Our depots service tractors and earthmovers, and fitters now take the wheels off with slings and a forklift.
We want a hand-worked wheel dolly that takes a wheel off its hub, carries it upright and puts it back.

1. It takes wheels of 1150 to 2150 mm diameter, up to 800 mm wide and up to 1200 kg.
2. It lifts any of them at least 40 mm off the floor. A solid mechanical lock then holds the load, even if the lifting drive lets go.
3. One fitter works it standing up, with no outside power and at most 300 N of hand force. Going from the setting for the largest wheel to that for the smallest takes no more than 140 strokes or turns.
4. Lowering stops when the fitter lets go.
5. The fitter can turn the loaded wheel by hand to bring its holes to the studs.
6. The wheel is steadied against a 300 N push across the top of the tyre.
7. The loaded dolly can be pushed in any direction on level concrete, and can be parked.
8. Empty, with its handles in place, it goes through a 1.7 m doorway. Lowered for storage, it stands under a 1.65 m shelf.
9. It weighs no more than 160 kg, for the tail lift of our vans.
10. It works in yards and open sheds, with rain, mud and grit from tyres.
11. We need 1,000 a year.

The maker is a steel fabricator with a small turning shop. Its racks hold tube, bar and plate in inch sizes. Once a frame is welded, the shop can drill it but not mill it.

# The design

**Lifting by squeezing**

The wheel stands on the floor, so something must get under the tread from both sides. If two cradles close on the tyre below its centre, one horizontal motion both fits the wheel size and lifts.

Each cradle takes half the weight: 1200 × 9.81 / 2 = 5.9 kN. The closing force is that times the tangent of the contact angle, measured from vertical. With cradle axles 232 mm above the floor:

- 1150 mm wheel: its centre is 343 mm above the axles and 675 mm from them, so the angle is 59°. I design for 60° and 10.2 kN.
- 2150 mm wheel: 843 mm over 1175 mm gives 44° and 5.7 kN.

A low frame matters. Raising the axles 50 mm would take the smallest wheel to 12.2 kN.

| Choice | Taken | Alternative | Why it loses |
|---|---|---|---|
| Lift | Closing cradles | Forks on a vertical column | The load hangs 454 mm out, 5.3 kNm on the column, and the forks still need a width adjustment |
| Frame | Telescoping | Fixed, for the largest wheel | About 1840 mm over the legs; the doorway is 1.7 m |
| Moving legs | One | Two, 350 mm each | Two slides share a 1060 mm beam, so at most 180 mm of each stays in; one slide keeps 235 mm |
| Drive | Hand pump and ram | Screw with 5 mm lead | 140 turns each way, on a crank 244 mm above the floor; the fitter must stand |
| Support | Four rollers a side | One roller a side | All the load lies on one line of the tread, so a soft tyre sinks deeper and loses more lift |

**A U-frame that opens 700 mm**

One leg is welded to an 88.9 mm square beam, the other to a stub on a 76.2 mm slide inside it. At full width the idle cradles clear a 2150 mm wheel by about 25 mm a side.

Each leg stands on its own two castors, so the slide mainly resists the legs being pushed apart: 10.2 kN × 0.454 m = 4.6 kNm. On its section modulus of 29,300 mm³ that is 158 MPa, in S355. The lock holes run along the middle of the top wall, where this bending is near zero.

The front castors carry 55% of each leg's load, 328 kg, plus about 36 kg of dolly. I buy four 160 mm swivel castors rated 450 kg, the rear two braked.

**Cradles that follow the tyre**

Each cradle has four rollers and rocks 25° on stub axles, from a slope of 37° to 62°, which covers the contact angles above. At 60° a cradle carries 5.9 kN / cos 60° = 11.8 kN. The second roller stands almost over the cradle's axle, so a hard, round tyre puts about 90% of that on it: 5.3 kN a bearing, 1.1 times the 6203's static rating of about 4.7 kN. Ball bearings that are turned slowly by hand, and needn't run quietly, may carry twice that rating, 9.4 kN. A tyre that flattens shares the load with the rollers on either side; how far is to be tested.

The rollers are 76.2 mm tube with a 2.5 mm wall, about 2.4 kg each. Eight solid ones would weigh 149 kg, nearly the whole allowance. Sealed ball bearings keep the rollers easy to turn.

**A ram that pulls, inside the beam**

The ram pulls to lift, so its rod is in tension under load. Bore 34.9 mm and rod 19.05 mm leave a 672 mm² ring, which needs 152 bar for 10.2 kN. The relief valve opens at 280 bar, or 18.8 kN.

That margin is for a dry slide. With 809 mm of overlap at the smallest wheel, the 4.6 kNm becomes 5.7 kN at each end. Friction of 0.4 adds 4.6 kN, for 14.8 kN in all.

The 14 mm plunger moves 24.6 mm a stroke. That closes the frame 5.6 mm, or spreads it 13 mm when both sides of the piston are joined. A hardened roller on the lever pushes the plunger's flat head, so side load stays small. The grip is 1.10 m from the pivot and the roller at most 88 mm above it: (2338 + 130 N of spring) × 88 / 1100 = about 200 N.

A sprung pedal turns a valve spool. From 16° of its 50° swing an eccentric lifts the holding ball, and oil leaves through a 0.5 mm jet. When the foot comes off, the spring shuts the ball.

**A lock that doesn't trust the oil**

A 16.2 mm sprung pin drops through the beam into one of 15 holes in the slide, 50 mm apart. At 10.2 kN its shear is 50 MPa.

Its knob stands on a 12.7 mm rod, about 890 mm above the floor. On the pin itself it would be at about 350 mm, and the fitter would have to stoop. A guide on the outer mast takes the knocks that would bend the pin's 8 mm thread.

**Reaching over a 2150 mm wheel, then under a shelf**

A fixed mast tall enough for the largest wheel can't go under 1.65 m. Two square tubes telescope 790 mm. Raised, the arm's underside is at 2209 mm, with 156 mm of inner mast still held and a snap button latching it. That is 13 mm above the largest wheel at its 46 mm lock; the next hole, at 67 mm, would lift it into the arm, so the masts must reach higher.

The hooked arm slides and turns in a sleeve. Drawn out, its tip roller clears the front of a centred 800 mm tyre by 36 mm. A 300 N push at arm height puts 89 MPa on the outer mast at its upper bolt hole, even if the bush welded there carries nothing.

**Materials and processes at 1,000 a year**

| Pieces | Material | Process, and what it asks |
|---|---|---|
| Beam, stub, slide, legs, outer mast | S355 | Sawn stock tube, jig-drilled; 1.5 mm play between beam and slide |
| End plates, cradle plates, lever cheeks, lock guide | S355 | Laser; pivot holes reamed |
| Mast bracket, pedal | S235 | Laser and press; 8 mm inside bend |
| Inner mast, sleeve | S235 | Sawn, welded, chromed |
| Arm | S355 | One mandrel bend, 160 mm radius |
| Rollers | S235 | Counterbored, zinc plated, swaged over the cups |
| Roller cups | DC01 | Blanked and drawn; 16,000 a year carry the tools |
| Spindles | C45 | Bright bar; bearing seats ground to 17 mm |
| Lock rod | 11SMnPb30 | Sawn, tapped and threaded, zinc plated |
| Axles, lock pin, piston | 42CrMo4 | Turned |
| Pump block, ram tube, tank tube, ram head | S355 | Sawn, drilled or turned, then copper-brazed in one heat; close bores reamed afterwards |
| Plunger, spool, lever roller | 16MnCr5 | Turned, case hardened, ground |
| Rod; gland | Chromed shaft steel; brass | Sawn and tapped; turned |
| Grips; tip roller | EPDM; PA6 | Moulded |

No reamer reaches the axle lugs once they are welded against the legs, so they are drilled 0.4 mm over their axles and welded on a mandrel. The shop can drill a welded frame, so the holes for lock pin and pedal shaft are made through their bosses after welding.

Bought: castors, bearings, seals, balls, clamp levers, knobs, snap button, leg caps, labels and fasteners.

Against rain and grit, the frame is powder coated, rod and plunger have wipers, and the sockets and the mast's foot have 8 mm drains.

**Order of assembly**

1. Weld and coat the frame parts.
2. Build, fill, set and test the pump and ram as a closed unit.
3. Slide it into the beam and bolt the block. Fit the filler plug, feed in the slide and bolt the rod.
4. Fit lever, lock, castors and pedal.
5. Build the rollers into the cradles and hang these on their axles.
6. Add mast, lock rod with its knob, arm and handles; stick the lock label on the mast; run the full travel and proof-load.

**Check against the brief**

1. Wheel range: met; a centred 800 mm tyre clears the beam by 10 mm. 1200 kg: to be tested; on the smallest wheel a hard tyre loads one roller's bearings in each cradle to 1.1 times their static rating.
2. Lift of 40 mm: met on a round tyre. The largest wheel locks at about 46 mm, the smallest at 58 or 90 mm. Tyre flattening is to be tested. Lock: met, as every wheel reaches a hole above 40 mm.
3. Without outside power: met. Standing: met for pumping, lowering and the lock, whose knob is about 890 mm above the floor. Missed for the arm with the largest wheel: its clamp is a long reach, 2.2 m up, and shorter fitters would climb. The clamp and the arm, which is slid and turned up there, need handles that hang within reach; how they do so with the hook turned up as well as down has to be worked out. Strokes: met, 700 / 5.63 = 125. Hand force: 200 N without slide friction and about 280 N with a dry slide, before pump friction; to be tested. If that takes it past 300 N, the pump handle must be longer.
4. Lowering stops on release: to be tested. At about 33 mm/s, a foot that takes half a second to come off lets the smallest wheel sink 17 mm.
5. Turning by hand: not shown, and to be tested. 300 N at the tread is 1.3% of the 23.6 kN on the smallest wheel's cradles, and farm tyres commonly drag more. A bar or other aid for turning has to be worked out.
6. 300 N push: away from the mast, the masts bear it, at 89 MPa or less; the bracket and the grip of the arm's clamp are to be tested. Toward the mast, only the wheel's own weight resists until the tyre meets the mast: to be tested for heavy wheels, missed for light, narrow ones, which could tip that far. The arm needs a second stop, on the mast side of the tyre. It must slide to suit the tyre's width, and turn clear of an 800 mm one. How it is clamped, and set without climbing, has to be worked out together with the arm's handles.
7. Any direction, parked: met. The force to start a 1200 kg wheel rolling is to be tested.
8. Doorway: met, about 1510 mm with the castors trailing outward. Shelf: met, 1473 mm, or 1530 mm if the arm's clamp lever points up; the arm's handles must hang down there, and the higher masts must still fit.
9. Mass: met as drawn, 144 kg; the tyre stop, the arm's handles, the turning aid and the higher masts must stay within the other 16 kg.
10. Weather: to be tested.
11. Volume: not shown. 8,000 spindles and 8,000 rollers a year need turning; the small shop's hours, and what must go outside, have to be worked out.

**What I trade away**

- Between lock holes the lift changes by 20 to 40 mm, so the fitter can't lock at every height. Between them a wheel hangs on oil alone, so a label on the back of the outer mast, 0.9 m up, says: "Lock at a hole before you reach in. Match the hub's height with the jack under the machine."
- The mast is central for the largest wheels. With the frame shut it stands 238 mm off centre, and the hook holds the smallest tyre only 80 to 100 mm below its edge.
- A 1200 kg wheel of the smallest size may sink at about 33 mm/s through the jet. This is an estimate, and the first thing to test. From 58 mm up that takes 1.7 s; a 0.8 mm jet would let it down in 0.7 s, too quick to stop.
- The spreading strokes use the jet too. One taken in 1.5 s sends 12.7 cm³ through it, which costs about 17 bar there, 56 bar at the pump and 80 N at the grip, before friction. Hurried strokes are much stiffer.

**Open points**

The model that follows has no tyre stop, arm handles, turning aid or lock label yet. Its release waits for:

- for safety: tyre stop, arm handles, lock label, higher masts
- for use: turning aid
- for proof: every test and sum still named above

design.py (build123d, millimetres) builds the pieces and their assembly, and ends with product, the parts list, where each made piece names the folder of its shop programs. Part 1 of 3:

FILE: design.py
"""Wheel dolly for tractor wheels, 1200 kg: a hand pump and a ram in the cross beam draw two roller cradles under the tyre."""
from collections import namedtuple
from math import acos, cos, degrees, radians, sin, sqrt, tan

from build123d import *

# Tube, bar and plate have the nearest inch sizes

# Castors
CASTOR_H, CASTOR_TRAIL, CASTOR_HEAD, CASTOR_BOLT = 200, 48, 92, 16  # king pin thread
WHEEL_D, WHEEL_W, WHEEL_CORE, WHEEL_AXLE = 160, 45, 138, 12
FORK_GAP, FORK_T = 54, 4
CASTOR_TURNS = (178, 230, 230, 270)  # front pair, then the braked rear pair

# Frame
SHEET, PLATE, THICK = 6.35, 7.94, 12.7  # plate thicknesses
BEAM, BEAM_WALL, BEAM_R, BEAM_L = 88.9, 5.6, 8.4, 1060
LEG_W, LEG_H, LEG_WALL, LEG_R, LEG_L, LEG_PITCH = 88.9, 63.5, 6.35, 9.5, 888, 1155
WIDTH, AXIS_Z, TOP_Z = LEG_PITCH + LEG_W, CASTOR_H + BEAM / 2, CASTOR_H + BEAM
LEG_X, LEG_Z = (LEG_W / 2, LEG_W / 2 + LEG_PITCH), CASTOR_H + LEG_H / 2
STUB_L, BRACE, BRACE_WALL, BRACE_R, BRACE_REACH = WIDTH - BEAM_L, 50.8, 3.2, 6.4, 85
BRACE_L = BRACE_REACH * sqrt(2) - BRACE  # along its axis
SLIDE, SLIDE_WALL, SLIDE_R, SLIDE_X, TRAVEL = 76.2, 4.8, 7.2, 125, 700
PLUG_WELD, PLUG_WELD_X, END_WELD = 19, (30, 130), 10
SLIDE_L, SLIDE_PLAY = WIDTH - SLIDE_X - END_WELD, BEAM - 2 * BEAM_WALL - SLIDE
NIPPLE_X, NIPPLE_THREAD, NIPPLE_IN = BEAM_L - 30, 6, 5.5
FRONT_CASTOR, CASTOR_INSET, REAR_CASTOR, CASTOR_HOLE = 840, 15, 66, 17  # along the leg, inward, behind the beam's axis
CASTOR_PLATE_L, GUSSET_TOP, GUSSET_FOOT, TAIL_L, TAIL_H = 65, 58, 138, 95, 40
CRUSH_D, CRUSH_WALL, CRUSH_HOLE = 23.812, 3.4, 24  # sleeve round the castor bolt
CAP_T, CAP_DEEP = 3, 20  # plug depth
SOCKET_D, SOCKET_WALL, SOCKET_L, SOCKET_X = 38.1, 2.8, 95, (466, 1120)
WEEP_D, WEEP_Z = 8, 5  # rain drain at the foot of each socket and of the mast
HANDLE_D, HANDLE_WALL, HANDLE_L = 31.75, 3.175, 1034
GRIP_D, GRIP_BORE, GRIP_L, GRIP_END = 38, HANDLE_D - 1, 95, 3

# Cradles: x runs outward and up the slope from the axle, y is square to it
CRADLE_Y, CRADLE_SLOPE, CRADLE_ROCK = -454, 37, 25
ROLLER_D, ROLLER_WALL, ROLLER_L, ROLLER_PITCH, ROLLERS = 76.2, 2.5, 520, 88, 4
ROLLER_MID, ROLLER_UP, ROLLER_CURL = 48, 61.5, 50
ROLLER_X = [ROLLER_MID + (i - (ROLLERS - 1) / 2) * ROLLER_PITCH for i in range(ROLLERS)]
CRADLE_L, CRADLE_ABOVE, CRADLE_BELOW, CRADLE_SOLE, SPINDLE_HOLE = 304, 14, 42, 32, 10.5
SPINDLE_D, SPINDLE_L, SPINDLE_SCREW, SPINDLE_FREE, SPINDLE_TAP = 17.462, 528, 10, 8, 25  # bright bar, counterbored ahead of each thread
BEARING_BORE, BEARING_D, BEARING_W, BEARING_RING, SPINDLE_SEAT = 17, 40, 12, 25, 20  # bearing 6203, on a seat ground h6
CUP_T, CUP_DEEP, CUP_SKIRT, CUP_HOLE, CUP_BEND, CUP_SHOULDER = 2.66, BEARING_W + 2, 20, 34, 3.3, 6  # bearing pocket
CUP_D, CUP_SEAT = 72.5, BEARING_D - 0.03  # counterbore in the roller
SPACER_D, SPACER_BORE, SPACER_L = 22.225, 17.5, 5.5
LUG_D, LUG_L, LUG_GAP, LUG_BORE, AXLE_D, AXLE_HOLE = 31.75, 34, 3.8, 16.272, 15.875, 16  # the lug is drilled 41/64 inch
LUG_Y, AXLE_GRIP = SPINDLE_L / 2 + PLATE + LUG_GAP, LUG_L + LUG_GAP + PLATE + 1.2
AXLE_CLIP, AXLE_GROOVE, AXLE_END, AXLE_TAIL = 12, 1.5, 3, 41  # for DIN 6799 clips; the tail carries the spring
Coil = namedtuple("Coil", "wire r pitch sweep preload foot arm hook_r hook hole")
COIL = Coil(4.5, 12.5, 5, 6 * 360 + CRADLE_SLOPE, 28, 27, 16, 9, 9, 5)  # return spring
COIL_Y = SPINDLE_L / 2 - COIL.pitch * COIL.sweep / 360 - COIL.hook_r - 1

# Mast and arm
MAST_X, MAST, MAST_WALL, MAST_R, MAST_L, MAST_Z = 860, 57.15, 2.8, 5.6, 1032, TOP_Z + 1
BRACKET_GAP, BRACKET_H, BRACKET_BACK, BRACKET_FRONT, BRACKET_BEND, BRACKET_ROUND = 58.4, 102, 36, 66, 8, 72
MAST_BOLTS, MAST_HOLE = (24, 76), 12.5  # above the beam
BUSH_D, BUSH_WALL, BUSH_L, BUSH_HOLE, BUSH_SINK = 22.225, 4.76, 58, 22.5, 25.5  # bushes round the mast bolts
COLLAR, COLLAR_WALL, COLLAR_R, COLLAR_L = 69.85, 5.9, 10, 66
COLLAR_PLAY = COLLAR - 2 * COLLAR_WALL - MAST
LOOP_D, LOOP_OUT, LOOP_H, LOOP_SPLAY, LOOP_R, LOOP_Z = 12.7, 70, 114, 5, 16, 1086
LOOP_FOOT, LOOP_SUNK, LOOP_HOLE = LOOP_H / 2 + LOOP_OUT * tan(radians(LOOP_SPLAY)), 2, 13
LOOP_END = LOOP_FOOT + LOOP_SUNK * tan(radians(LOOP_SPLAY))
POST, POST_WALL, POST_R, POST_L, POST_TRAVEL = 50.8, 2.5, 6, 1032, 790
BUTTON_D, BUTTON_H, BUTTON_Z, BUTTON_PLAY, LEAF_W, LEAF_T, LEAF_L = 10, 7, 50, 1, 16, 0.8, 60  # snap button that stops the inner mast
BUTTON_Y = MAST / 2 - MAST_WALL - BUTTON_H
SLEEVE_D, SLEEVE_WALL, SLEEVE_L, ARM_Z = 44.45, 2.8, 124, 1578
POST_Z = ARM_Z - SLEEVE_D / 2 - PLATE - POST_L
POST_DOWN = POST_Z - TOP_Z - MAST_BOLTS[1] - BUSH_D / 2
BOSS_L, BOSS_HOLE, CLAMP_STUD, CLAMP_CORNER = 16, 16, 25, 135
Clamp = namedtuple("Clamp", "thread pitch boss length hub collar seat top tip")
MAST_CLAMP, ARM_CLAMP = Clamp(6, 1, 15.875, 45, 14, 10, 4, 20, 30), Clamp(10, 1.5, 20.637, 92, 25, 18.5, 9, 36, 54)
ARM_D, ARM_WALL, ARM_TAIL, ARM_REACH, ARM_DROP, ARM_BEND = 38.1, 2.8, 380, 580, 318, 160
PLUG_D, PLUG_L, TAIL_COLLAR, TIP_COLLAR, PLUG_THREAD = 32.1, 20, 10, 18, 12
TIP_D, TIP_W, TIP_BORE, TIP_WALL, JOURNAL_L, TIP_THREAD_L = 64, 25, 16, 3, 25.5, 19
STAR_D, STAR_H, STAR_HUB, STAR_HUB_H, STAR_STUD = 70, 32, 30, 14, 25

# Lock
LOCK_X, LOCK_PITCH, LOCK_HOLE, LOCK_LIFT = 986, 50, 19, 7.5  # holes in the slide
HOUSING_D, HOUSING_L, HOUSING_BORE, HOUSING_THREAD = 22.225, 34, 16.5, 18
LOCK_CAP_D, LOCK_CAP_H, LOCK_CAP_IN, LOCK_RECESS, LOCK_SLOT, LOCK_SLOT_DEEP = 19.05, 10, 8, 13.5, 3.4, 7
LOCK_PIN_D, LOCK_BITE, LOCK_STEM, LOCK_STEM_L, LOCK_THREAD, LOCK_THREAD_L, CROSS_PIN = 16.2, 12, 9, 35, 8, 12, 3
LOCK_NOSE_L = LOCK_BITE + HOUSING_L - LOCK_CAP_IN - LOCK_LIFT
LOCK_ROD_D, LOCK_ROD_L = 12.7, 540  # brings the knob up to hand height
LOCK_GUIDE_L, LOCK_GUIDE_W, LOCK_GUIDE_HOLE, LOCK_GUIDE_Z = LOCK_X - MAST_X - MAST / 2 + 16, 32, 16, 850
CROSS_PIN_Z = LOCK_BITE + HOUSING_L + LOCK_CAP_H - LOCK_SLOT_DEEP + CROSS_PIN / 2
LOCK_SPRING = dict(wire=1, outer=12.5, active_coils=3.5, free_length=22, fitted_length=LOCK_LIFT + LOCK_CAP_IN)

# Lever
PIVOT_X, PIVOT_Z, PIVOT_D, LEVER_LEAN, LEVER_SWING = -8, 186, 12, 6, 17
KNEE, WRIST, WRIST_D, HEEL = (-62, 102), (-54, 76), 10, 33  # from the pivot
TONGUE_L, TONGUE_W = 48, 20  # the cheeks lap up the socket for their welds
FOOT_T, LEVER_LUG_Y = 6, SOCKET_D / 2 + PLATE + 0.5
LEVER_ROLLER_D, LEVER_ROLLER_L = 20, 37
PIVOT_GRIP, WRIST_GRIP = 2 * (LEVER_LUG_Y + PLATE) + 1, SOCKET_D + 2 * PLATE + 1
PIVOT_HEAD, WRIST_HEAD, PIN_HEAD, CLIP_D, CLIP_GROOVE, PIN_END = 17.462, 14.287, 3, 8, 1.1, 3  # for DIN 6799 clips

# Pump block and plunger, about the beam's axis
BLOCK, BLOCK_CORNER, BLOCK_L, BLOCK_SCREWS, BLOCK_TAP, BLOCK_SCREW_HEAD = 76.2, 4, 122, (54, 48), 20, 4.4
BLOCK_HOLE = 8.4  # ISO 273 fine: the screws keep the spool in line with the pedal shaft
PUMP_Z, PUMP_BORE, PUMP_L, PUMP_PORT, PUMP_WIPER = 24, 14, 68, 6.5, 20
FEED_Y, FEED_Z, PORT, GALLERY, GALLERY_Z = -14, 20, 4, 8, -26
PLUNGER_D, PLUNGER_L, PLUNGER_HEAD, PLUNGER_HEAD_L, PLUNGER_PILOT, PLUNGER_PILOT_L = PUMP_BORE - 0.03, 93, 25.4, 4, 20, 2
PLUNGER_X, PLUNGER_SEAL = PIVOT_X + WRIST[0] + LEVER_ROLLER_D / 2, PLUNGER_L - 6
STROKE = Vector(WRIST).rotate(Axis.Z, -LEVER_SWING).X - WRIST[0]
SEAL_DEEP, SEAL_W, BACKUP_W, WIPER_W, LEAD_IN = 1.65, 2.65, 1.35, 4, 0.8  # grooves for 2 mm O-rings; lead-ins at 30 degrees
FILL_X, FILL_Y, FILL_Z, FILL_BORE, FILL_THREAD, FILL_TAP = 39, 22, 13, 7, 12, 14
FILLER_AF, FILLER_HEAD, FILLER_NECK, FILLER_NECK_L, FILLER_IN, VENT = 23.812, 10, 19, 16, 12, 2

# Valves
VALVE_X, HOLD_X, SEAT, SEAT_BORE, BALL = 76, 94.5, 8, 5.5, 7  # suction, delivery and holding seats lie SEAT from the block's middle
DRYSEAL_D, DRYSEAL_PITCH, DRYSEAL_DRILL, DRYSEAL_L = 10.2, 0.94, 8.7, 6.35  # 1/8-27 NPTF plugs
RELIEF_Y, RELIEF_Z, RELIEF_SEAT, RELIEF_BORE, RELIEF_THREAD, RELIEF_SCREW_L, RELIEF_SUNK, RELIEF_TAP = 7, 16, 2.5, 9, 10, 8, 1, 12  # M10 x 1
SPOOL_X, SPOOL_Z, SPOOL_BORE, SPOOL_FLOOR, SPOOL_IN, SPOOL_OUT, SPOOL_SEAL, DRAIN_Y = 95.5, -12, 16, -26, -10, 37.5, 24, -22
SPOOL_D, SPOOL_SLOT, FLAT_DEEP, FLAT_L, FLAT_ANGLE, CAM_D, CAM_THROW = SPOOL_BORE - 0.02, 6, 1.5, 13, 40, 12.5, 1.5
GUIDE_Z, GUIDE_BORE, PUSH_COLLAR, PUSH_COLLAR_L, PUSH_TIP, PUSH_GAP = 1.5, 4, 5.2, 1.2, 2.5, 0.4
JET_Z, JET_BORE, JET_L, JET_WAY = 5.5, 0.5, 3, 2.5

# Pedal
PEDAL_L, PEDAL_HUB, PEDAL_EAR, PEDAL_PAD, PEDAL_PAD_W, PEDAL_BEND, PEDAL_NECK, PEDAL_UP, PEDAL_SWING = 128, 15, 50, 45, 42, 8, 3, 10, 50
PEDAL_BOSS, PEDAL_BOSS_L, SHAFT_D, SHAFT_HOLE, SHAFT_END, TANG_T, TANG_L = 25.4, 32, 14.287, 14.5, 5, 5, 7
PEDAL_Y, STOP_R, STOP_D = BEAM / 2 + PEDAL_BOSS_L + 0.3, 40, 15.875
SHAFT_Y, STOP_GRIP = SPOOL_OUT + 0.5, PEDAL_BOSS_L + SHEET + 3.6
PEDAL_COIL = Coil(3.5, 16.5, 4, 1690, 36, 40, 7, 7, 9, 4)
PEDAL_COIL_Y, PEDAL_COIL_TURN = BEAM / 2 + 6, degrees(acos((PEDAL_COIL.r + PEDAL_COIL.wire / 2 + STOP_D / 2) / STOP_R))  # its foot lies on the stop pin
CAM_RISE = 2 * CAM_THROW * sin(radians(PEDAL_SWING / 2))


def ball_rise(hole):
    """From the rim of a hole to the centre of the ball that lies on it."""
    return sqrt(BALL**2 - hole**2) / 2


PUSH_Z = SPOOL_Z + CAM_D / 2 - CAM_RISE / 2
PUSH_D, PUSH_STEM, PUSH_L = GUIDE_BORE - 0.02, GUIDE_Z + 0.3 - PUSH_Z, SEAT + ball_rise(SEAT_BORE) - BALL / 2 - PUSH_GAP - PUSH_Z
CHECK_SPRING = dict(wire=0.5, outer=6, active_coils=12, free_length=22, fitted_length=BLOCK / 2 - DRYSEAL_L - SEAT - ball_rise(SEAT_BORE) - ball_rise(5))
RELIEF_SPRING = dict(wire=1.6, outer=8.2, active_coils=6, free_length=20,  # set on the bench to lift at 280 bar
                     fitted_length=BLOCK / 2 - RELIEF_SUNK - RELIEF_SCREW_L - RELIEF_Y - ball_rise(RELIEF_SEAT) - ball_rise(5))
PLUNGER_SPRING = dict(wire=2.2, outer=25.4, active_coils=6, free_length=65, fitted_length=-PLUNGER_X - PLUNGER_HEAD_L)

# Ram
RAM_D, RAM_WALL, TANK_D, TANK_WALL, PIPE_D, PIPE_WALL = 42.4, 3.75, 60.325, 1.7, 5, 0.8
TANK_LAP, RAM_LAP, BRAZE_GAP = 6, 10, 0.1
RAM_BORE, RAM_X = RAM_D - 2 * RAM_WALL, BLOCK_L - TANK_LAP - RAM_LAP
PISTON_D, PISTON_L, PISTON_STUD, PISTON_PINS, PISTON_SEAL, PISTON_ROOT, RING_W = RAM_BORE - 0.5, 30, 20, 20, 20, 30.1, 4  # grooves for 3 mm O-rings
PISTON_GUIDE, GUIDE_W, GUIDE_ROOT = 9, 4, RAM_BORE - 3.1
ROD_D, ROD_THREAD, ROD_TAP, ROD_LEAD, ROD_LEAD_L, ROD_X = 19.05, 12, 25, 0.5, 2, RAM_X + 2 + PISTON_L
HEAD_X, HEAD_D, HEAD_L = ROD_X + TRAVEL - 1, TANK_D - 2 * TANK_WALL - BRAZE_GAP, 48
HEAD_BORE, HEAD_GROOVE, HEAD_GROOVE_Z, HEAD_THREAD, HEAD_THREAD_L = 37, 50, 14, 40, 16
RAM_L, TANK_L, ROD_L = HEAD_X + RAM_LAP - RAM_X, HEAD_X + RAM_LAP - BLOCK_L + TANK_LAP, WIDTH - ROD_X
GLAND_NOSE, GLAND_NOSE_L, GLAND_LAND, GLAND_LAND_L, GLAND_THREAD_L, GLAND_D, GLAND_FLANGE = 27, 19, HEAD_BORE - 0.05, 15, 13, 47.625, 10
GLAND_BORE, GLAND_ROOT, GLAND_SEAL, ROD_GROOVE, ROD_SEAL, ROD_WIPER, GLAND_PINS = 19.1, 32.1, 25, 24, 43, 28.575, 38
GLAND_L = GLAND_NOSE_L + GLAND_LAND_L + GLAND_THREAD_L + GLAND_FLANGE

UP, DOWN = (Align.CENTER, Align.CENTER, Align.MIN), (Align.CENTER, Align.CENTER, Align.MAX)
TO_X, TO_BACK, TO_FRONT, FLIP = Rot(0, 90, 0), Rot(-90, 0, 0), Rot(90, 0, 0), Rot(180, 0, 0)


def polar(radius, angle):
    return Vector(radius * cos(radians(angle)), radius * sin(radians(angle)))


def corner(side, radius):
    """From the axis of a square tube to its rounded corner."""
    return (side / 2 - radius) * sqrt(2) + radius


def rounds(*steps, start=0):
    """Adds rounds (diameter, length), one on the other along z."""
    for d, length in steps:
        with Locations((0, 0, start)):
            Cylinder(d / 2, length, align=UP)
        start += length


def drill(at, along, d, depth, point=False):
    with Locations(Plane(at, z_dir=along)):
        Cylinder(d / 2, depth, align=UP, mode=Mode.SUBTRACT)
        if point:
            with Locations((0, 0, depth)):
                Cone(d / 2, 0, 0.3 * d, align=UP, mode=Mode.SUBTRACT)


def tapped(at, along, d, pitch, depth, drilled):
    drill(at, along, d, depth)
    drill(at, along, d - pitch, drilled, point=True)


def groove(z, width, inner, outer):
    """Cuts a ring between two diameters, centred on z."""
    with BuildSketch(Plane.XY.offset(z)) as ring:
        Circle(outer / 2)
        Circle(inner / 2, mode=Mode.SUBTRACT)
    extrude(ring.sketch, width / 2, both=True, mode=Mode.SUBTRACT)


def lead_in(at, along, bore):
    """Eases an O-ring into the mouth of a bore."""
    with Locations(Plane(at, z_dir=along)):
        Cone(bore / 2 + LEAD_IN, bore / 2, LEAD_IN / tan(radians(30)), align=UP, mode=Mode.SUBTRACT)


def rim(part, z, d):
    return [e for e in part.edges().filter_by(GeomType.CIRCLE) if abs(e.arc_center.Z - z) + abs(e.radius - d / 2) < 0.01]


def tube(d, wall, length):
    with BuildPart() as part:
        with BuildSketch():
            Circle(d / 2)
            Circle(d / 2 - wall, mode=Mode.SUBTRACT)
        extrude(amount=length)
    return part.part


def box_tube(w, h, wall, r, length, holes=()):
    """Along z; holes are (at, along, diameter, depth)."""
    with BuildPart() as part:
        with BuildSketch():
            RectangleRounded(w, h, r)
            RectangleRounded(w - 2 * wall, h - 2 * wall, r - wall, mode=Mode.SUBTRACT)
        extrude(amount=length)
        for hole in holes:
            drill(*hole)
    return part.part


# ---- Frame. Beam, stub and slide lie with x to the rear and y up.
LOCK_BORE = (0, BEAM / 2, LOCK_X), (0, -1, 0), HOUSING_BORE, 8
SHAFT_BORE = (BEAM / 2, SPOOL_Z, SPOOL_X), (-1, 0, 0), SHAFT_HOLE, 8
NIPPLE_HOLE = (BEAM / 2, 0, NIPPLE_X), (-1, 0, 0), NIPPLE_THREAD, 8
BEAM_HOLES = [((FILL_Y, BEAM / 2, FILL_X), (0, -1, 0), FILLER_NECK + 3, 8), ((BEAM / 2, RELIEF_Z, VALVE_X), (-1, 0, 0), RELIEF_THREAD + 2, 8)]
SOCKET_WEEP, MAST_WEEP = [((width / 2, 0, WEEP_Z), (-1, 0, 0), WEEP_D, 8) for width in (SOCKET_D, MAST)]
STUB_HOLES = [(side * BEAM / 2 + (0, 0, x), -side, PLUG_WELD, 8) for x in PLUG_WELD_X for side in (Vector(1, 0), Vector(0, -1))]
SLIDE_HOLES = [((0, SLIDE / 2, LOCK_X - SLIDE_X - s), (0, -1, 0), LOCK_HOLE, 8) for s in range(0, TRAVEL + 1, LOCK_PITCH)]
LEG_HOLES = [((CASTOR_INSET, LEG_H / 2, FRONT_CASTOR), (0, -1, 0), CRUSH_HOLE, LEG_H),
             *[((LEG_W / 2, side * COIL.r, -CRADLE_Y - BEAM / 2 - side * COIL_Y), (-1, 0, 0), COIL.hole, 8) for side in (1, -1)]]


def make_beam():
    return box_tube(BEAM, BEAM, BEAM_WALL, BEAM_R, BEAM_L, [*BEAM_HOLES, LOCK_BORE, SHAFT_BORE, NIPPLE_HOLE])

def make_stub():
    """The slide is plug-welded through its floor and rear wall, and welded all round at its end before the rod plate goes on."""
    return box_tube(BEAM, BEAM, BEAM_WALL, BEAM_R, STUB_L, STUB_HOLES)


def make_brace():
    """Mitred into the corner of beam and leg."""
    with BuildPart() as part:
        add(Pos(0, 0, -BRACE_REACH) * box_tube(BRACE, BRACE, BRACE_WALL, BRACE_R, 2 * BRACE_REACH))
        for end in (-1, 1):
            split(bisect_by=Plane((0, 0, end * BRACE_L / 2), z_dir=(1, 0, -end)))
    return part.part


def make_slide():
    """Bare and greased where it runs."""
    return box_tube(SLIDE, SLIDE, SLIDE_WALL, SLIDE_R, SLIDE_L, SLIDE_HOLES)


def make_leg():
    return box_tube(LEG_W, LEG_H, LEG_WALL, LEG_R, LEG_L, LEG_HOLES)


def make_crush_sleeve():
    return tube(CRUSH_D, CRUSH_WALL, LEG_H)


def make_socket():
    """The weld round its foot stops each side of the drain."""
    with BuildPart() as part:
        add(tube(SOCKET_D, SOCKET_WALL, SOCKET_L))
        drill(*SOCKET_WEEP)
    return part.part


def end_plate(holes):
    """Closes the beam and braces the leg in front and the castor plate behind."""
    half = BEAM / 2
    with BuildPart() as part:
        with BuildSketch() as outline:
            Polygon((-GUSSET_FOOT, -half), (TAIL_L, -half), (TAIL_L, THICK + 5 - half), (half, TAIL_H - half), (half, half),
                    (-GUSSET_TOP, half), (-GUSSET_FOOT, 8 - half), align=None)
            fillet(outline.vertices(), 4)
            for at, d in holes:
                with Locations(at):
                    Circle(d / 2, mode=Mode.SUBTRACT)
        extrude(amount=PLATE)
    return part.part

def make_pump_plate():
    return end_plate([((0, PUMP_Z), PLUNGER_HEAD + 1.6), *[(p.position, BLOCK_HOLE) for p in GridLocations(*BLOCK_SCREWS, 2, 2)]])


def make_rod_plate():
    return end_plate([((0, 0), ROD_THREAD + 0.5)])


def make_castor_plate():
    with BuildPart() as part:
        with BuildSketch() as outline:
            Rectangle(LEG_W, CASTOR_PLATE_L, align=(Align.CENTER, Align.MIN))
            fillet(outline.vertices().group_by(Axis.Y)[-1], 20)
            with Locations((CASTOR_INSET, REAR_CASTOR - BEAM / 2)):
                Circle(CASTOR_HOLE / 2, mode=Mode.SUBTRACT)
        extrude(amount=THICK)
    return part.part


def make_handle():
    return tube(HANDLE_D, HANDLE_WALL, HANDLE_L)


def make_grip():
    """Closed end up; the handle ends at z = 0."""
    with BuildPart() as part:
        with Locations((0, 0, GRIP_END)):
            Cone(GRIP_D / 2 + 0.5, GRIP_D / 2 - 0.5, GRIP_L, align=DOWN)
        fillet(rim(part, GRIP_END, GRIP_D - 1), 3)
        drill((0, 0, 0), (0, 0, -1), GRIP_BORE, GRIP_L)
    return part.part


# ---- Cradles
def make_cradle_plate():
    """Its ear has a sole that rests on the leg, and a heel that meets the leg's side when fully rocked."""
    def on_leg(rock, *points):
        return [Vector(LUG_D / 2 + x, y).rotate(Axis.Z, -CRADLE_SLOPE - rock) for x, y in points]
    x0, x1, y0, y1 = ROLLER_MID - CRADLE_L / 2, ROLLER_MID + CRADLE_L / 2, ROLLER_UP - CRADLE_BELOW, ROLLER_UP + CRADLE_ABOVE
    with BuildPart() as part:
        with BuildSketch() as outline:
            Polygon((x0, y1), (x0, y0), (-42, y0), *on_leg(CRADLE_ROCK, (-8, -26), (0.25, -24), (-2, 4)),
                    *on_leg(0, (-2, LEG_H / 2), (CRADLE_SOLE, LEG_H / 2)), (x1 - 60, y0), (x1, y0), (x1, y1), align=None)
            fillet(outline.vertices(), 4)
            Circle(AXLE_HOLE / 2, mode=Mode.SUBTRACT)
            with Locations((-COIL.arm - COIL.hook_r, COIL.r)):
                Circle(COIL.hole / 2, mode=Mode.SUBTRACT)
            with Locations([(x, ROLLER_UP) for x in ROLLER_X]):
                Circle(SPINDLE_HOLE / 2, mode=Mode.SUBTRACT)
        extrude(amount=PLATE)
    return part.part


def make_roller(swaged=True, length=ROLLER_L):
    """Each cup stands on the shoulder of a counterbore, and the thinned end is swaged over it."""
    r, bore, shoulder = CUP_SHOULDER + CUP_T / 2, ROLLER_D / 2 - ROLLER_WALL, ROLLER_L / 2 - CUP_SKIRT
    centre, lip = Vector(CUP_D / 2 - r, ROLLER_L / 2 - r), (ROLLER_D - CUP_D) / 2
    with BuildPart() as part:
        with BuildSketch(Plane.XZ):
            with BuildLine():
                if swaged:
                    inner, outer = CenterArc(centre, r, 0, ROLLER_CURL), CenterArc(centre, r + lip, 0, ROLLER_CURL)
                else:
                    inner, outer = [Line((d / 2, centre.Y), (d / 2, length / 2)) for d in (CUP_D, ROLLER_D)]
                Line(inner @ 1, outer @ 1)
                Polyline(inner @ 0, (CUP_D / 2, shoulder), (bore, shoulder - 0.6 * (CUP_D / 2 - bore)), (bore, 0), (ROLLER_D / 2, 0), outer @ 0)
            make_face()
            mirror(about=Plane.XZ)
        revolve(axis=Axis.Z)
    return part.part


def make_roller_cup(drawn=CUP_SEAT - 0.4, bored=True):
    """A drawn pocket for the bearing, and a skirt that lies in the roller."""
    t, skirt = CUP_T / 2, CUP_D / 2 - CUP_T / 2
    with BuildPart() as part:
        with BuildSketch(Plane.XZ):
            with BuildLine() as middle:
                Polyline((0, -CUP_DEEP - t), (drawn / 2 + t, -CUP_DEEP - t), (drawn / 2 + t, -t), (skirt, -t), (skirt, -CUP_SKIRT - 5))
                fillet([v for v in middle.vertices() if abs(v.X - drawn / 2 - t) < 0.01], CUP_BEND)
                fillet([v for v in middle.vertices() if abs(v.X - skirt) + abs(v.Y + t) < 0.01], CUP_SHOULDER)
                offset(amount=t)
            make_face()
            with Locations((CUP_HOLE / 2, -CUP_SKIRT)):
                Rectangle(CUP_D, 2 * CUP_SKIRT, align=Align.MIN, mode=Mode.INTERSECT)
        revolve(axis=Axis.Z)
        if bored:
            drill((0, 0, 0), (0, 0, -1), CUP_SEAT, CUP_DEEP)
    return part.part


def tapped_bar(d, length, thread, pitch, depth):
    with BuildPart() as part:
        rounds((d, length))
        for z, way in ((0, 1), (length, -1)):
            tapped((0, 0, z), (0, 0, way), thread, pitch, depth, depth + 3 * pitch)
    return part.part


def make_spindle():
    """The counterbores give its screws the length to stretch, so that they stay tight."""
    with BuildPart() as part:
        add(tapped_bar(SPINDLE_D, SPINDLE_L, SPINDLE_SCREW, 1.5, SPINDLE_TAP))
        for z, way in ((0, 1), (SPINDLE_L, -1)):
            groove(z + way * SPINDLE_SEAT / 2, SPINDLE_SEAT, BEARING_BORE, 2 * SPINDLE_D)
            drill((0, 0, z), (0, 0, way), SPINDLE_HOLE, SPINDLE_FREE, point=True)
    return part.part


def make_spacer():
    return tube(SPACER_D, (SPACER_D - SPACER_BORE) / 2, SPACER_L)


def make_axle():
    """A stub axle with a clip outside the lug and one inside the cradle plate."""
    with BuildPart() as part:
        rounds((AXLE_D, AXLE_END), (AXLE_CLIP, AXLE_GROOVE), (AXLE_D, AXLE_GRIP), (AXLE_CLIP, AXLE_GROOVE), (AXLE_D, AXLE_TAIL), start=-AXLE_END - AXLE_GROOVE)
        chamfer(rim(part, -AXLE_END - AXLE_GROOVE, AXLE_D) + rim(part, AXLE_GRIP + AXLE_GROOVE + AXLE_TAIL, AXLE_D), 1)
    return part.part


def boss(d, length, bore):
    with BuildPart() as part:
        rounds((d, length))
        chamfer(rim(part, length, d), 1)
        Hole(bore / 2)
    return part.part


def make_axle_lug():
    return boss(LUG_D, LUG_L, LUG_BORE)


def hook_tip(coil):
    return Vector(coil.r, coil.arm + coil.hook_r, coil.pitch * coil.sweep / 360 + coil.hook_r + coil.hook).rotate(Axis.Z, coil.sweep)


def torsion_spring(coil):
    """A straight foot, the coils, and an arm that hooks into a plate."""
    with BuildPart() as part:
        with BuildLine() as path:
            coils, tip = Helix(coil.pitch, coil.pitch * coil.sweep / 360, coil.r), hook_tip(coil)
            Line((coil.r, -coil.foot, 0), coils @ 0)
            FilletPolyline(coils @ 1, tip - (0, 0, coil.hook_r + coil.hook), tip, radius=coil.hook_r)
        with BuildSketch(Plane.XZ.offset(coil.foot)):
            with Locations((coil.r, 0)):
                Circle(coil.wire / 2)
        sweep(path=path.wire(), is_frenet=True)
    return part.part


def make_cradle_spring():
    return torsion_spring(COIL)


# ---- Mast and arm
def corner_hole(side, radius, z, d):
    return polar(corner(side, radius), CLAMP_CORNER) + (0, 0, z), -polar(1, CLAMP_CORNER), d, 16


BUSH_HOLES = [((0, side * MAST / 2, z + TOP_Z - MAST_Z), (0, -side, 0), BUSH_HOLE, 8) for z in MAST_BOLTS for side in (1, -1)]
MAST_HOLES = [MAST_WEEP, corner_hole(MAST, MAST_R, MAST_L - COLLAR_L / 2, MAST_CLAMP.thread + 2),
              ((0, MAST / 2, POST_Z - POST_DOWN + POST_TRAVEL + BUTTON_Z - BUTTON_PLAY - MAST_Z), (0, -1, 0), BUTTON_D + 2 * BUTTON_PLAY, 8),
              *[corner_hole(MAST, MAST_R, LOOP_Z - MAST_Z + z, LOOP_HOLE) for z in (-LOOP_FOOT, LOOP_FOOT)]]
BUTTON_HOLE = (0, POST / 2, BUTTON_Z), (0, -1, 0), BUTTON_D + BUTTON_PLAY, 8
COLLAR_HOLES = [corner_hole(COLLAR, COLLAR_R, COLLAR_L / 2, BOSS_HOLE)]


def make_mast_bracket():
    back, half = -BRACKET_BACK - SHEET, BRACKET_GAP / 2
    with BuildPart() as part:
        with BuildSketch():
            for x, y, r, mode in ((back, half + SHEET, BRACKET_BEND + SHEET, Mode.ADD), (-BRACKET_BACK, half, BRACKET_BEND, Mode.SUBTRACT)):
                with Locations((x, 0)):
                    RectangleRounded(3 * BRACKET_FRONT, 2 * y, r, align=(Align.MIN, Align.CENTER), mode=mode)
        extrude(amount=BRACKET_H)
        with BuildSketch(Plane.XZ) as side:
            with Locations((back, 0)):
                Rectangle(BRACKET_FRONT - back, BRACKET_H, align=Align.MIN)
            fillet(side.vertices().sort_by(lambda v: v.X + v.Y)[-1], BRACKET_ROUND)
            with Locations([(0, z) for z in MAST_BOLTS]):
                Circle(MAST_HOLE / 2, mode=Mode.SUBTRACT)
        extrude(amount=BRACKET_GAP, both=True, mode=Mode.INTERSECT)
    return part.part


def make_outer_mast():
    """The bushes are welded in its countersinks and dressed flush; the loop's ends stand in its corner."""
    with BuildPart() as part:
        add(box_tube(MAST, MAST, MAST_WALL, MAST_R, MAST_L, MAST_HOLES))
        for at, along, d, depth in BUSH_HOLES:
            with Locations(Plane(at, z_dir=-Vector(along))):
                CounterSinkHole(d / 2, BUSH_SINK / 2, depth, counter_sink_angle=90)
    return part.part


def make_mast_bush():
    """The bolt clamps the bracket against its ends, not against the mast's walls."""
    return tube(BUSH_D, BUSH_WALL, BUSH_L)


def make_collar():
    return box_tube(COLLAR, COLLAR, COLLAR_WALL, COLLAR_R, COLLAR_L, COLLAR_HOLES)


def make_grab_loop():
    with BuildPart() as part:
        with BuildLine() as path:
            FilletPolyline((-LOOP_SUNK, 0, -LOOP_END), (LOOP_OUT, 0, -LOOP_H / 2), (LOOP_OUT, 0, LOOP_H / 2), (-LOOP_SUNK, 0, LOOP_END), radius=LOOP_R)
        with BuildSketch(Plane(path.line @ 0, z_dir=path.line % 0)):
            Circle(LOOP_D / 2)
        sweep()
    return part.part


def make_mast_boss():
    return boss(MAST_CLAMP.boss, BOSS_L, MAST_CLAMP.thread)


def make_arm_boss():
    return boss(ARM_CLAMP.boss, BOSS_L, ARM_CLAMP.thread)


def make_inner_mast():
    return box_tube(POST, POST, POST_WALL, POST_R, POST_L, [BUTTON_HOLE])


def make_mast_cap():
    with BuildPart() as part:
        with BuildSketch():
            RectangleRounded(POST, POST, POST_R)
        extrude(amount=PLATE)
    return part.part


def make_sleeve():
    with BuildPart() as part:
        add(tube(SLEEVE_D, SLEEVE_WALL, SLEEVE_L))
        drill((0, 0, SLEEVE_L / 2), (1, 0, 0), ARM_CLAMP.thread + 1, SLEEVE_D)
    return part.part


def make_arm():
    with BuildPart() as part:
        with BuildLine():
            FilletPolyline((0, ARM_TAIL, 0), (0, -ARM_REACH, 0), (0, -ARM_REACH, -ARM_DROP), radius=ARM_BEND)
        with BuildSketch(Plane.XZ.offset(-ARM_TAIL)):
            Circle(ARM_D / 2)
            Circle(ARM_D / 2 - ARM_WALL, mode=Mode.SUBTRACT)
        sweep()
    return part.part


def make_tail_plug():
    with BuildPart() as part:
        rounds((PLUG_D, PLUG_L), (ARM_D, TAIL_COLLAR), start=-PLUG_L)
        chamfer(rim(part, -PLUG_L, PLUG_D), 1)
        Hole(PLUG_THREAD / 2)
    return part.part


def make_tip_stud():
    with BuildPart() as part:
        rounds((PLUG_D, PLUG_L), (ARM_D, TIP_COLLAR), (TIP_BORE - 0.3, JOURNAL_L), (9.5, 3), (PLUG_THREAD, TIP_THREAD_L - 3), start=-PLUG_L)
        chamfer(rim(part, -PLUG_L, PLUG_D) + rim(part, TIP_COLLAR, ARM_D) + rim(part, TIP_COLLAR + JOURNAL_L + TIP_THREAD_L, PLUG_THREAD), 1)
    return part.part


def make_tip_roller():
    """Crowned tread, hub and a web between them."""
    h, hub, tread = TIP_W / 2, TIP_BORE / 2 + TIP_WALL, TIP_D / 2 - TIP_WALL - 1
    with BuildPart() as part:
        with BuildSketch(Plane.XZ) as section:
            with BuildLine():
                Polyline((TIP_D / 2, 0), (TIP_BORE / 2, 0), (TIP_BORE / 2 + 0.15, h), (hub - 0.3, h), (hub, TIP_WALL / 2), (tread, TIP_WALL / 2), (tread + 0.3, h), (TIP_D / 2 - 2, h))
                RadiusArc((TIP_D / 2 - 2, h), (TIP_D / 2, 0), 50)
            make_face()
            fillet([v for v in section.vertices() if abs(v.Y - TIP_WALL / 2) < 0.01], 1)
            mirror(about=Plane.XZ)
        revolve(axis=Axis.Z)
    return part.part


# ---- Lock
def make_lock_housing():
    with BuildPart() as part:
        add(boss(HOUSING_D, HOUSING_L, HOUSING_BORE))
        drill((0, 0, HOUSING_L), (0, 0, -1), HOUSING_THREAD, LOCK_CAP_IN + 3)
    return part.part


def make_lock_cap():
    """The cross pin drops into its slot, or parks on its top."""
    with BuildPart() as part:
        rounds((HOUSING_THREAD, LOCK_CAP_IN - 2.5), (16, 2.5), (LOCK_CAP_D, LOCK_CAP_H), start=-LOCK_CAP_IN)
        chamfer(rim(part, -LOCK_CAP_IN, HOUSING_THREAD), 1)
        Hole(LOCK_STEM / 2 + 0.1)
        drill((0, 0, 0), (0, 0, -1), LOCK_RECESS, LOCK_CAP_IN)
        with Locations((0, 0, LOCK_CAP_H)):
            Box(2 * LOCK_CAP_D, LOCK_SLOT, LOCK_SLOT_DEEP, align=DOWN, mode=Mode.SUBTRACT)
    return part.part


def make_lock_pin():
    with BuildPart() as part:
        rounds((LOCK_PIN_D, LOCK_NOSE_L), (LOCK_STEM, LOCK_STEM_L), (6.2, 2.5), (LOCK_THREAD, LOCK_THREAD_L - 2.5))
        chamfer(rim(part, 0, LOCK_PIN_D) + rim(part, LOCK_NOSE_L + LOCK_STEM_L + LOCK_THREAD_L, LOCK_THREAD), 1)
        drill((LOCK_STEM / 2, 0, CROSS_PIN_Z), (-1, 0, 0), CROSS_PIN, LOCK_STEM)
    return part.part


def make_lock_rod():
    """Screwed on the lock pin; its upper end carries the knob."""
    with BuildPart() as part:
        rounds((LOCK_ROD_D, LOCK_ROD_L), (6.2, 2.5), (LOCK_THREAD, LOCK_THREAD_L - 2.5))
        chamfer(rim(part, LOCK_ROD_L + LOCK_THREAD_L, LOCK_THREAD), 1)
        tapped((0, 0, 0), (0, 0, 1), LOCK_THREAD, 1.25, LOCK_THREAD_L + 2, LOCK_THREAD_L + 6)
    return part.part


def make_lock_guide():
    """Welded on the mast; it keeps knocks on the rod off the lock pin."""
    with BuildPart() as part:
        with BuildSketch() as outline:
            Rectangle(LOCK_GUIDE_L, LOCK_GUIDE_W, align=(Align.MIN, Align.CENTER))
            fillet(outline.vertices().group_by(Axis.X)[-1], 10)
            with Locations((LOCK_X - MAST_X - MAST / 2, 0)):
                Circle(LOCK_GUIDE_HOLE / 2, mode=Mode.SUBTRACT)
        extrude(amount=PLATE)
    return part.part


def coil_spring(size):
    return tube(size["outer"], size["wire"], size["fitted_length"])


# ---- Lever
def make_lever_cheek():
    """Its tongue laps the socket; its heel stops under the beam, and its nose on the pump plate, clear of the screws."""
    def swung(*points):
        return [Vector(p).rotate(Axis.Z, LEVER_SWING) for p in points]
    knee, across, under, clear = Vector(KNEE), polar(1, LEVER_LEAN), CASTOR_H - PIVOT_Z, -BLOCK_SCREW_HEAD - 1
    top = knee + polar(TONGUE_L, 90 + LEVER_LEAN)
    with BuildPart() as part:
        with BuildSketch() as outline:
            Polygon((HEEL, under + 0.15), (-6, under - 2), *swung((clear, 27), (clear, 88), (0, 92), (0, 102)), knee + across * SOCKET_D / 2,
                    top + across * TONGUE_W / 2, top - across * TONGUE_W / 2, knee - across * SOCKET_D / 2, (-32, -8), (-14, -24), (8, -24), (HEEL, 4), align=None)
            fillet(outline.vertices(), 3)
            Circle(PIVOT_D / 2, mode=Mode.SUBTRACT)
            with Locations(WRIST):
                Circle(WRIST_D / 2 + 0.1, mode=Mode.SUBTRACT)
        extrude(amount=PLATE)
    return part.part


def make_socket_foot():
    with BuildPart() as part:
        rounds((SOCKET_D, FOOT_T))
    return part.part

def make_lever_roller():
    """Rolls on the plunger's flat head, so that it pushes along the bore."""
    return tube(LEVER_ROLLER_D, (LEVER_ROLLER_D - WRIST_D - 0.2) / 2, LEVER_ROLLER_L)


def make_lever_lug():
    under = CASTOR_H - PIVOT_Z
    with BuildPart() as part:
        with BuildSketch() as outline:
            Polygon((-20, under), (-20, -15), (12, -15), (22, 4), (22, under), align=None)
            fillet(outline.vertices().group_by(Axis.Y)[0], 10)
            Circle(PIVOT_D / 2 + 0.1, mode=Mode.SUBTRACT)
        extrude(amount=PLATE)
    return part.part


def headed_pin(d, head, grip):
    with BuildPart() as part:
        rounds((head, PIN_HEAD), (d - 0.05, grip), (CLIP_D, CLIP_GROOVE), (d - 0.05, PIN_END), start=-PIN_HEAD)
        chamfer(rim(part, grip + CLIP_GROOVE + PIN_END, d - 0.05), 0.8)
    return part.part


def make_pivot_pin():
    return headed_pin(PIVOT_D, PIVOT_HEAD, PIVOT_GRIP)


def make_wrist_pin():
    return headed_pin(WRIST_D, WRIST_HEAD, WRIST_GRIP)

# ---- Pump and ram
def make_pump_block():
    """Its corners are chamfered to pass those of the beam. The valve seats are cut in it, and coined with their balls."""
    half, x, y, z, floor = BLOCK / 2, Vector(1, 0, 0), Vector(0, 1, 0), Vector(0, 0, 1), BLOCK_L - TANK_LAP
    with BuildPart() as part:
        with BuildSketch(Plane.YZ) as bar:
            Rectangle(BLOCK, BLOCK)
            chamfer(bar.vertices(), BLOCK_CORNER)
        extrude(amount=BLOCK_L)
        for p in GridLocations(*BLOCK_SCREWS, 2, 2).local_locations:
            tapped((0, p.position.X, p.position.Y), x, 8, 1.25, BLOCK_TAP, BLOCK_TAP + 4)
        # Sockets for the tank tube, the ram tube and the feed pipe
        drill((BLOCK_L, 0, 0), -x, TANK_D + BRAZE_GAP, TANK_LAP)
        drill((floor, 0, 0), -x, RAM_D + BRAZE_GAP, RAM_LAP)
        drill((floor, FEED_Y, FEED_Z), -x, PIPE_D + BRAZE_GAP, RAM_LAP)
        # Pump bore, open to the room above the suction ball
        drill(z * PUMP_Z, x, PUMP_WIPER, WIPER_W)
        lead_in((WIPER_W, 0, PUMP_Z), x, PUMP_BORE)
        drill(z * PUMP_Z, x, PUMP_BORE, PUMP_L, point=True)
        drill(z * PUMP_Z, x, PUMP_PORT, VALVE_X)
        # Suction, delivery and holding valves
        for at, along, end in (((VALVE_X, 0, half), -z, GALLERY_Z + 1.5), ((VALVE_X, -half, FEED_Z), y, 0), ((HOLD_X, FEED_Y, half), -z, GUIDE_Z)):
            for d, depth in ((DRYSEAL_D, DRYSEAL_L + 2), (DRYSEAL_DRILL, half - SEAT), (SEAT_BORE, half - end)):
                drill(at, along, d, depth)
        # Galleries: from the bottom of the tank, and from the delivery valve over the holding ball to the feed pipe
        drill((floor, 0, GALLERY_Z), -x, GALLERY, floor - VALVE_X + 2)
        drill((floor, FEED_Y, FEED_Z), -x, PORT, floor - VALVE_X - 2)
        # Under the holding seat: the push pin's guide, and the jet, the only way on to the ram
        drill((HOLD_X, FEED_Y, GUIDE_Z), -z, GUIDE_BORE, GUIDE_Z - SPOOL_Z)
        drill((RAM_X, FEED_Y, JET_Z), -x, JET_WAY, RAM_X - HOLD_X - SEAT_BORE / 2 - JET_L, point=True)
        drill((RAM_X, FEED_Y, JET_Z), -x, JET_BORE, RAM_X - HOLD_X)
        # Spool bore, with a port to the ram; its end drains to the tank
        drill((SPOOL_X, half, SPOOL_Z), -y, SPOOL_BORE, half - SPOOL_FLOOR)
        lead_in((SPOOL_X, half, SPOOL_Z), -y, SPOOL_BORE)
        for port_y in (0, DRAIN_Y):
            drill((floor, port_y, SPOOL_Z), -x, PORT, floor - SPOOL_X)
        # The pump's relief valve and the filler, both open to the top of the tank
        for d, end in ((RELIEF_THREAD, half - RELIEF_TAP), (RELIEF_BORE, RELIEF_Y), (RELIEF_SEAT, 0)):
            drill((VALVE_X, half, RELIEF_Z), -y, d, half - end)
        drill((floor, FILL_Y, FILL_Z), -x, FILL_BORE, floor - FILL_X - 3)
        tapped((FILL_X, FILL_Y, half), -z, FILL_THREAD, 1.5, FILL_TAP, half - FILL_Z + 4)
    return part.part


def make_plunger():
    """A spring under its head draws it back."""
    with BuildPart() as part:
        rounds((PLUNGER_HEAD, PLUNGER_HEAD_L), (PLUNGER_PILOT, PLUNGER_PILOT_L), (PLUNGER_D, PLUNGER_L - PLUNGER_HEAD_L - PLUNGER_PILOT_L))
        chamfer(rim(part, 0, PLUNGER_HEAD) + rim(part, PLUNGER_L, PLUNGER_D), 0.8)
        groove(PLUNGER_SEAL - BACKUP_W / 2, SEAL_W + BACKUP_W, PUMP_BORE - 2 * SEAL_DEEP, PLUNGER_HEAD)
    return part.part


def make_spool():
    """Pedal up: its flat drains the ram's full face to the tank, and pumping lifts.
    From a third of the swing, its eccentric lifts the holding ball, and the wheel sinks through the jet.
    Pedal right down: the flat has left the ram's port too, and pumping spreads the frame."""
    with BuildPart() as part:
        with Locations((-CAM_THROW, 0, SPOOL_FLOOR)):
            Cylinder(CAM_D / 2, SPOOL_IN - SPOOL_FLOOR, align=UP)
        chamfer(rim(part, SPOOL_FLOOR, CAM_D), 0.8)
        rounds((SPOOL_D, SPOOL_OUT - SPOOL_IN), start=SPOOL_IN)
        chamfer(rim(part, SPOOL_OUT, SPOOL_D), 0.8)
        groove(SPOOL_SEAL, SEAL_W, SPOOL_BORE - 2 * SEAL_DEEP, 2 * SPOOL_BORE)
        with Locations(Rot(0, 0, FLAT_ANGLE) * Pos(SPOOL_BORE - FLAT_DEEP, 0, SPOOL_IN)):
            Box(SPOOL_BORE, SPOOL_BORE, FLAT_L, align=UP, mode=Mode.SUBTRACT)
        with Locations((0, 0, SPOOL_OUT)):
            Box(2 * SPOOL_BORE, SPOOL_SLOT, TANG_L, align=DOWN, mode=Mode.SUBTRACT)
    return part.part


def make_push_pin():
    """Its collar hangs it in its guide; its thin tip leaves the jet's mouth free."""
    with BuildPart() as part:
        rounds((PUSH_D, PUSH_STEM), (PUSH_COLLAR, PUSH_COLLAR_L), (PUSH_TIP, PUSH_L - PUSH_STEM - PUSH_COLLAR_L))
        chamfer(rim(part, 0, PUSH_D), 0.4)
    return part.part


def make_pedal_shaft():
    """Its tang turns the spool."""
    with BuildPart() as part:
        rounds((SHAFT_D, TANG_L + PEDAL_Y + SHEET + SHAFT_END - SHAFT_Y), start=-TANG_L)
        with Locations([(0, side * (TANG_T + SHAFT_D) / 2) for side in (1, -1)]):
            Box(2 * SHAFT_D, SHAFT_D, TANG_L, align=DOWN, mode=Mode.SUBTRACT)
    return part.part


def make_pedal_boss():
    return boss(PEDAL_BOSS, PEDAL_BOSS_L, SHAFT_HOLE)


def make_stop_pin():
    """Welded on the beam; its clip keeps the pedal on."""
    with BuildPart() as part:
        rounds((STOP_D, STOP_GRIP), (AXLE_CLIP, AXLE_GROOVE), (STOP_D, AXLE_END))
        chamfer(rim(part, STOP_GRIP + AXLE_GROOVE + AXLE_END, STOP_D), 1)
    return part.part


def pedal_arm():
    """The flat arm, and its ear with an arc that ends on the stop pin both ways."""
    hook = hook_tip(PEDAL_COIL).rotate(Axis.Z, PEDAL_COIL_TURN)
    with BuildSketch() as arm:
        Polygon((-PEDAL_HUB + 3, -5), (14, -PEDAL_EAR), (38, -PEDAL_EAR), (STOP_R + 24, -10), align=None)
        fillet(arm.vertices().group_by(Axis.Y)[0], 12)
        with Locations((-PEDAL_HUB, 0)):
            RectangleRounded(PEDAL_L + PEDAL_HUB, 2 * PEDAL_HUB, PEDAL_HUB - 1, align=(Align.MIN, Align.CENTER))
        with BuildLine(mode=Mode.PRIVATE):
            track = CenterArc((0, 0), STOP_R, -PEDAL_SWING, PEDAL_SWING)
        SlotArc(track, STOP_D + 0.3, mode=Mode.SUBTRACT)
        Circle(SHAFT_HOLE / 2, mode=Mode.SUBTRACT)
        with Locations((hook.X, hook.Y)):
            Circle(PEDAL_COIL.hole / 2, mode=Mode.SUBTRACT)
    return arm.sketch


def make_pedal():
    with BuildPart() as part:
        extrude(pedal_arm(), SHEET)
        with BuildSketch(Plane.YZ.offset(PEDAL_L - PEDAL_HUB - PEDAL_PAD)):
            for y, z, r, mode in ((SHEET, 0, PEDAL_BEND + SHEET, Mode.ADD), (0, SHEET, PEDAL_BEND, Mode.SUBTRACT)):
                with Locations((-PEDAL_HUB - PEDAL_NECK - PEDAL_BEND - y, z)):
                    RectangleRounded(PEDAL_L, PEDAL_L, r, align=Align.MIN, mode=mode)
            with Locations((-PEDAL_HUB, 0)):
                Rectangle(PEDAL_L, PEDAL_PAD_W, align=(Align.MAX, Align.MIN), mode=Mode.INTERSECT)
        extrude(amount=PEDAL_PAD)
    return part.part


def make_pedal_spring():
    """Shuts the holding valve as soon as the foot comes off."""
    return torsion_spring(PEDAL_COIL)


def make_filler_plug():
    """Vented under its head."""
    with BuildPart() as part:
        with BuildSketch(Plane.XY.offset(FILLER_NECK_L)):
            RegularPolygon(FILLER_AF / 2, 6, major_radius=False)
        extrude(amount=FILLER_HEAD)
        rounds((FILL_THREAD, FILLER_IN - 2.5), (10, 2.5), (FILLER_NECK, FILLER_NECK_L), start=-FILLER_IN)
        chamfer(rim(part, -FILLER_IN, FILL_THREAD), 1)
        drill((0, 0, -FILLER_IN), (0, 0, 1), PORT, FILLER_IN + FILLER_NECK_L - 2, point=True)
        drill((0, 0, FILLER_NECK_L - 5), (0, 1, 0), VENT, FILLER_NECK)
    return part.part


def make_ram_tube():
    return tube(RAM_D, RAM_WALL, RAM_L)


def make_tank_tube():
    return tube(TANK_D, TANK_WALL, TANK_L)


def make_feed_pipe():
    return tube(PIPE_D, PIPE_WALL, RAM_L)


def make_ram_head():
    """Its inner groove leads the oil from the feed pipe to the rod side of the piston."""
    thread = HEAD_L - HEAD_THREAD_L
    with BuildPart() as part:
        with BuildSketch(Plane.XZ):
            Polygon((HEAD_D / 2, 0), (HEAD_D / 2, HEAD_L), (HEAD_THREAD / 2, HEAD_L), (HEAD_THREAD / 2, thread), (HEAD_BORE / 2 + 0.7, thread),
                    (HEAD_BORE / 2, thread - 2), (HEAD_BORE / 2, RAM_LAP + 3), (RAM_BORE / 2, RAM_LAP),
                    ((RAM_D + BRAZE_GAP) / 2, RAM_LAP), ((RAM_D + BRAZE_GAP) / 2, 0), align=None)
        revolve(axis=Axis.Z)
        groove(HEAD_GROOVE_Z + RING_W / 2, RING_W, RAM_BORE, HEAD_GROOVE)
        groove(thread + RING_W / 2, RING_W, RAM_BORE, HEAD_THREAD + 0.5)
        drill((FEED_Y, FEED_Z, 0), (0, 0, 1), PIPE_D + BRAZE_GAP, RAM_LAP)
        drill((FEED_Y, FEED_Z, 0), (0, 0, 1), PORT, HEAD_GROOVE_Z + RING_W - 1, point=True)
    return part.part


def make_gland():
    """Its nose stops the piston at full width. Both seal grooves have room for a back-up ring on the dry side."""
    with BuildPart() as part:
        rounds((GLAND_NOSE, GLAND_NOSE_L), (GLAND_LAND, GLAND_LAND_L), (HEAD_THREAD, GLAND_THREAD_L - 3), (HEAD_THREAD - 2.2, 3), (GLAND_D, GLAND_FLANGE))
        chamfer(rim(part, GLAND_NOSE_L, GLAND_LAND) + rim(part, GLAND_NOSE_L + GLAND_LAND_L, HEAD_THREAD), 1)
        Hole(GLAND_BORE / 2)
        groove(GLAND_SEAL + BACKUP_W / 2, RING_W + BACKUP_W, GLAND_ROOT, GLAND_D)
        groove(ROD_SEAL + BACKUP_W / 2, RING_W + BACKUP_W, ROD_D, ROD_GROOVE)
        drill((0, 0, GLAND_L), (0, 0, -1), ROD_WIPER, WIPER_W)
        for x in (-GLAND_PINS / 2, GLAND_PINS / 2):  # for a pin spanner
            drill((x, 0, GLAND_L), (0, 0, -1), 5, 5, point=True)
    return part.part
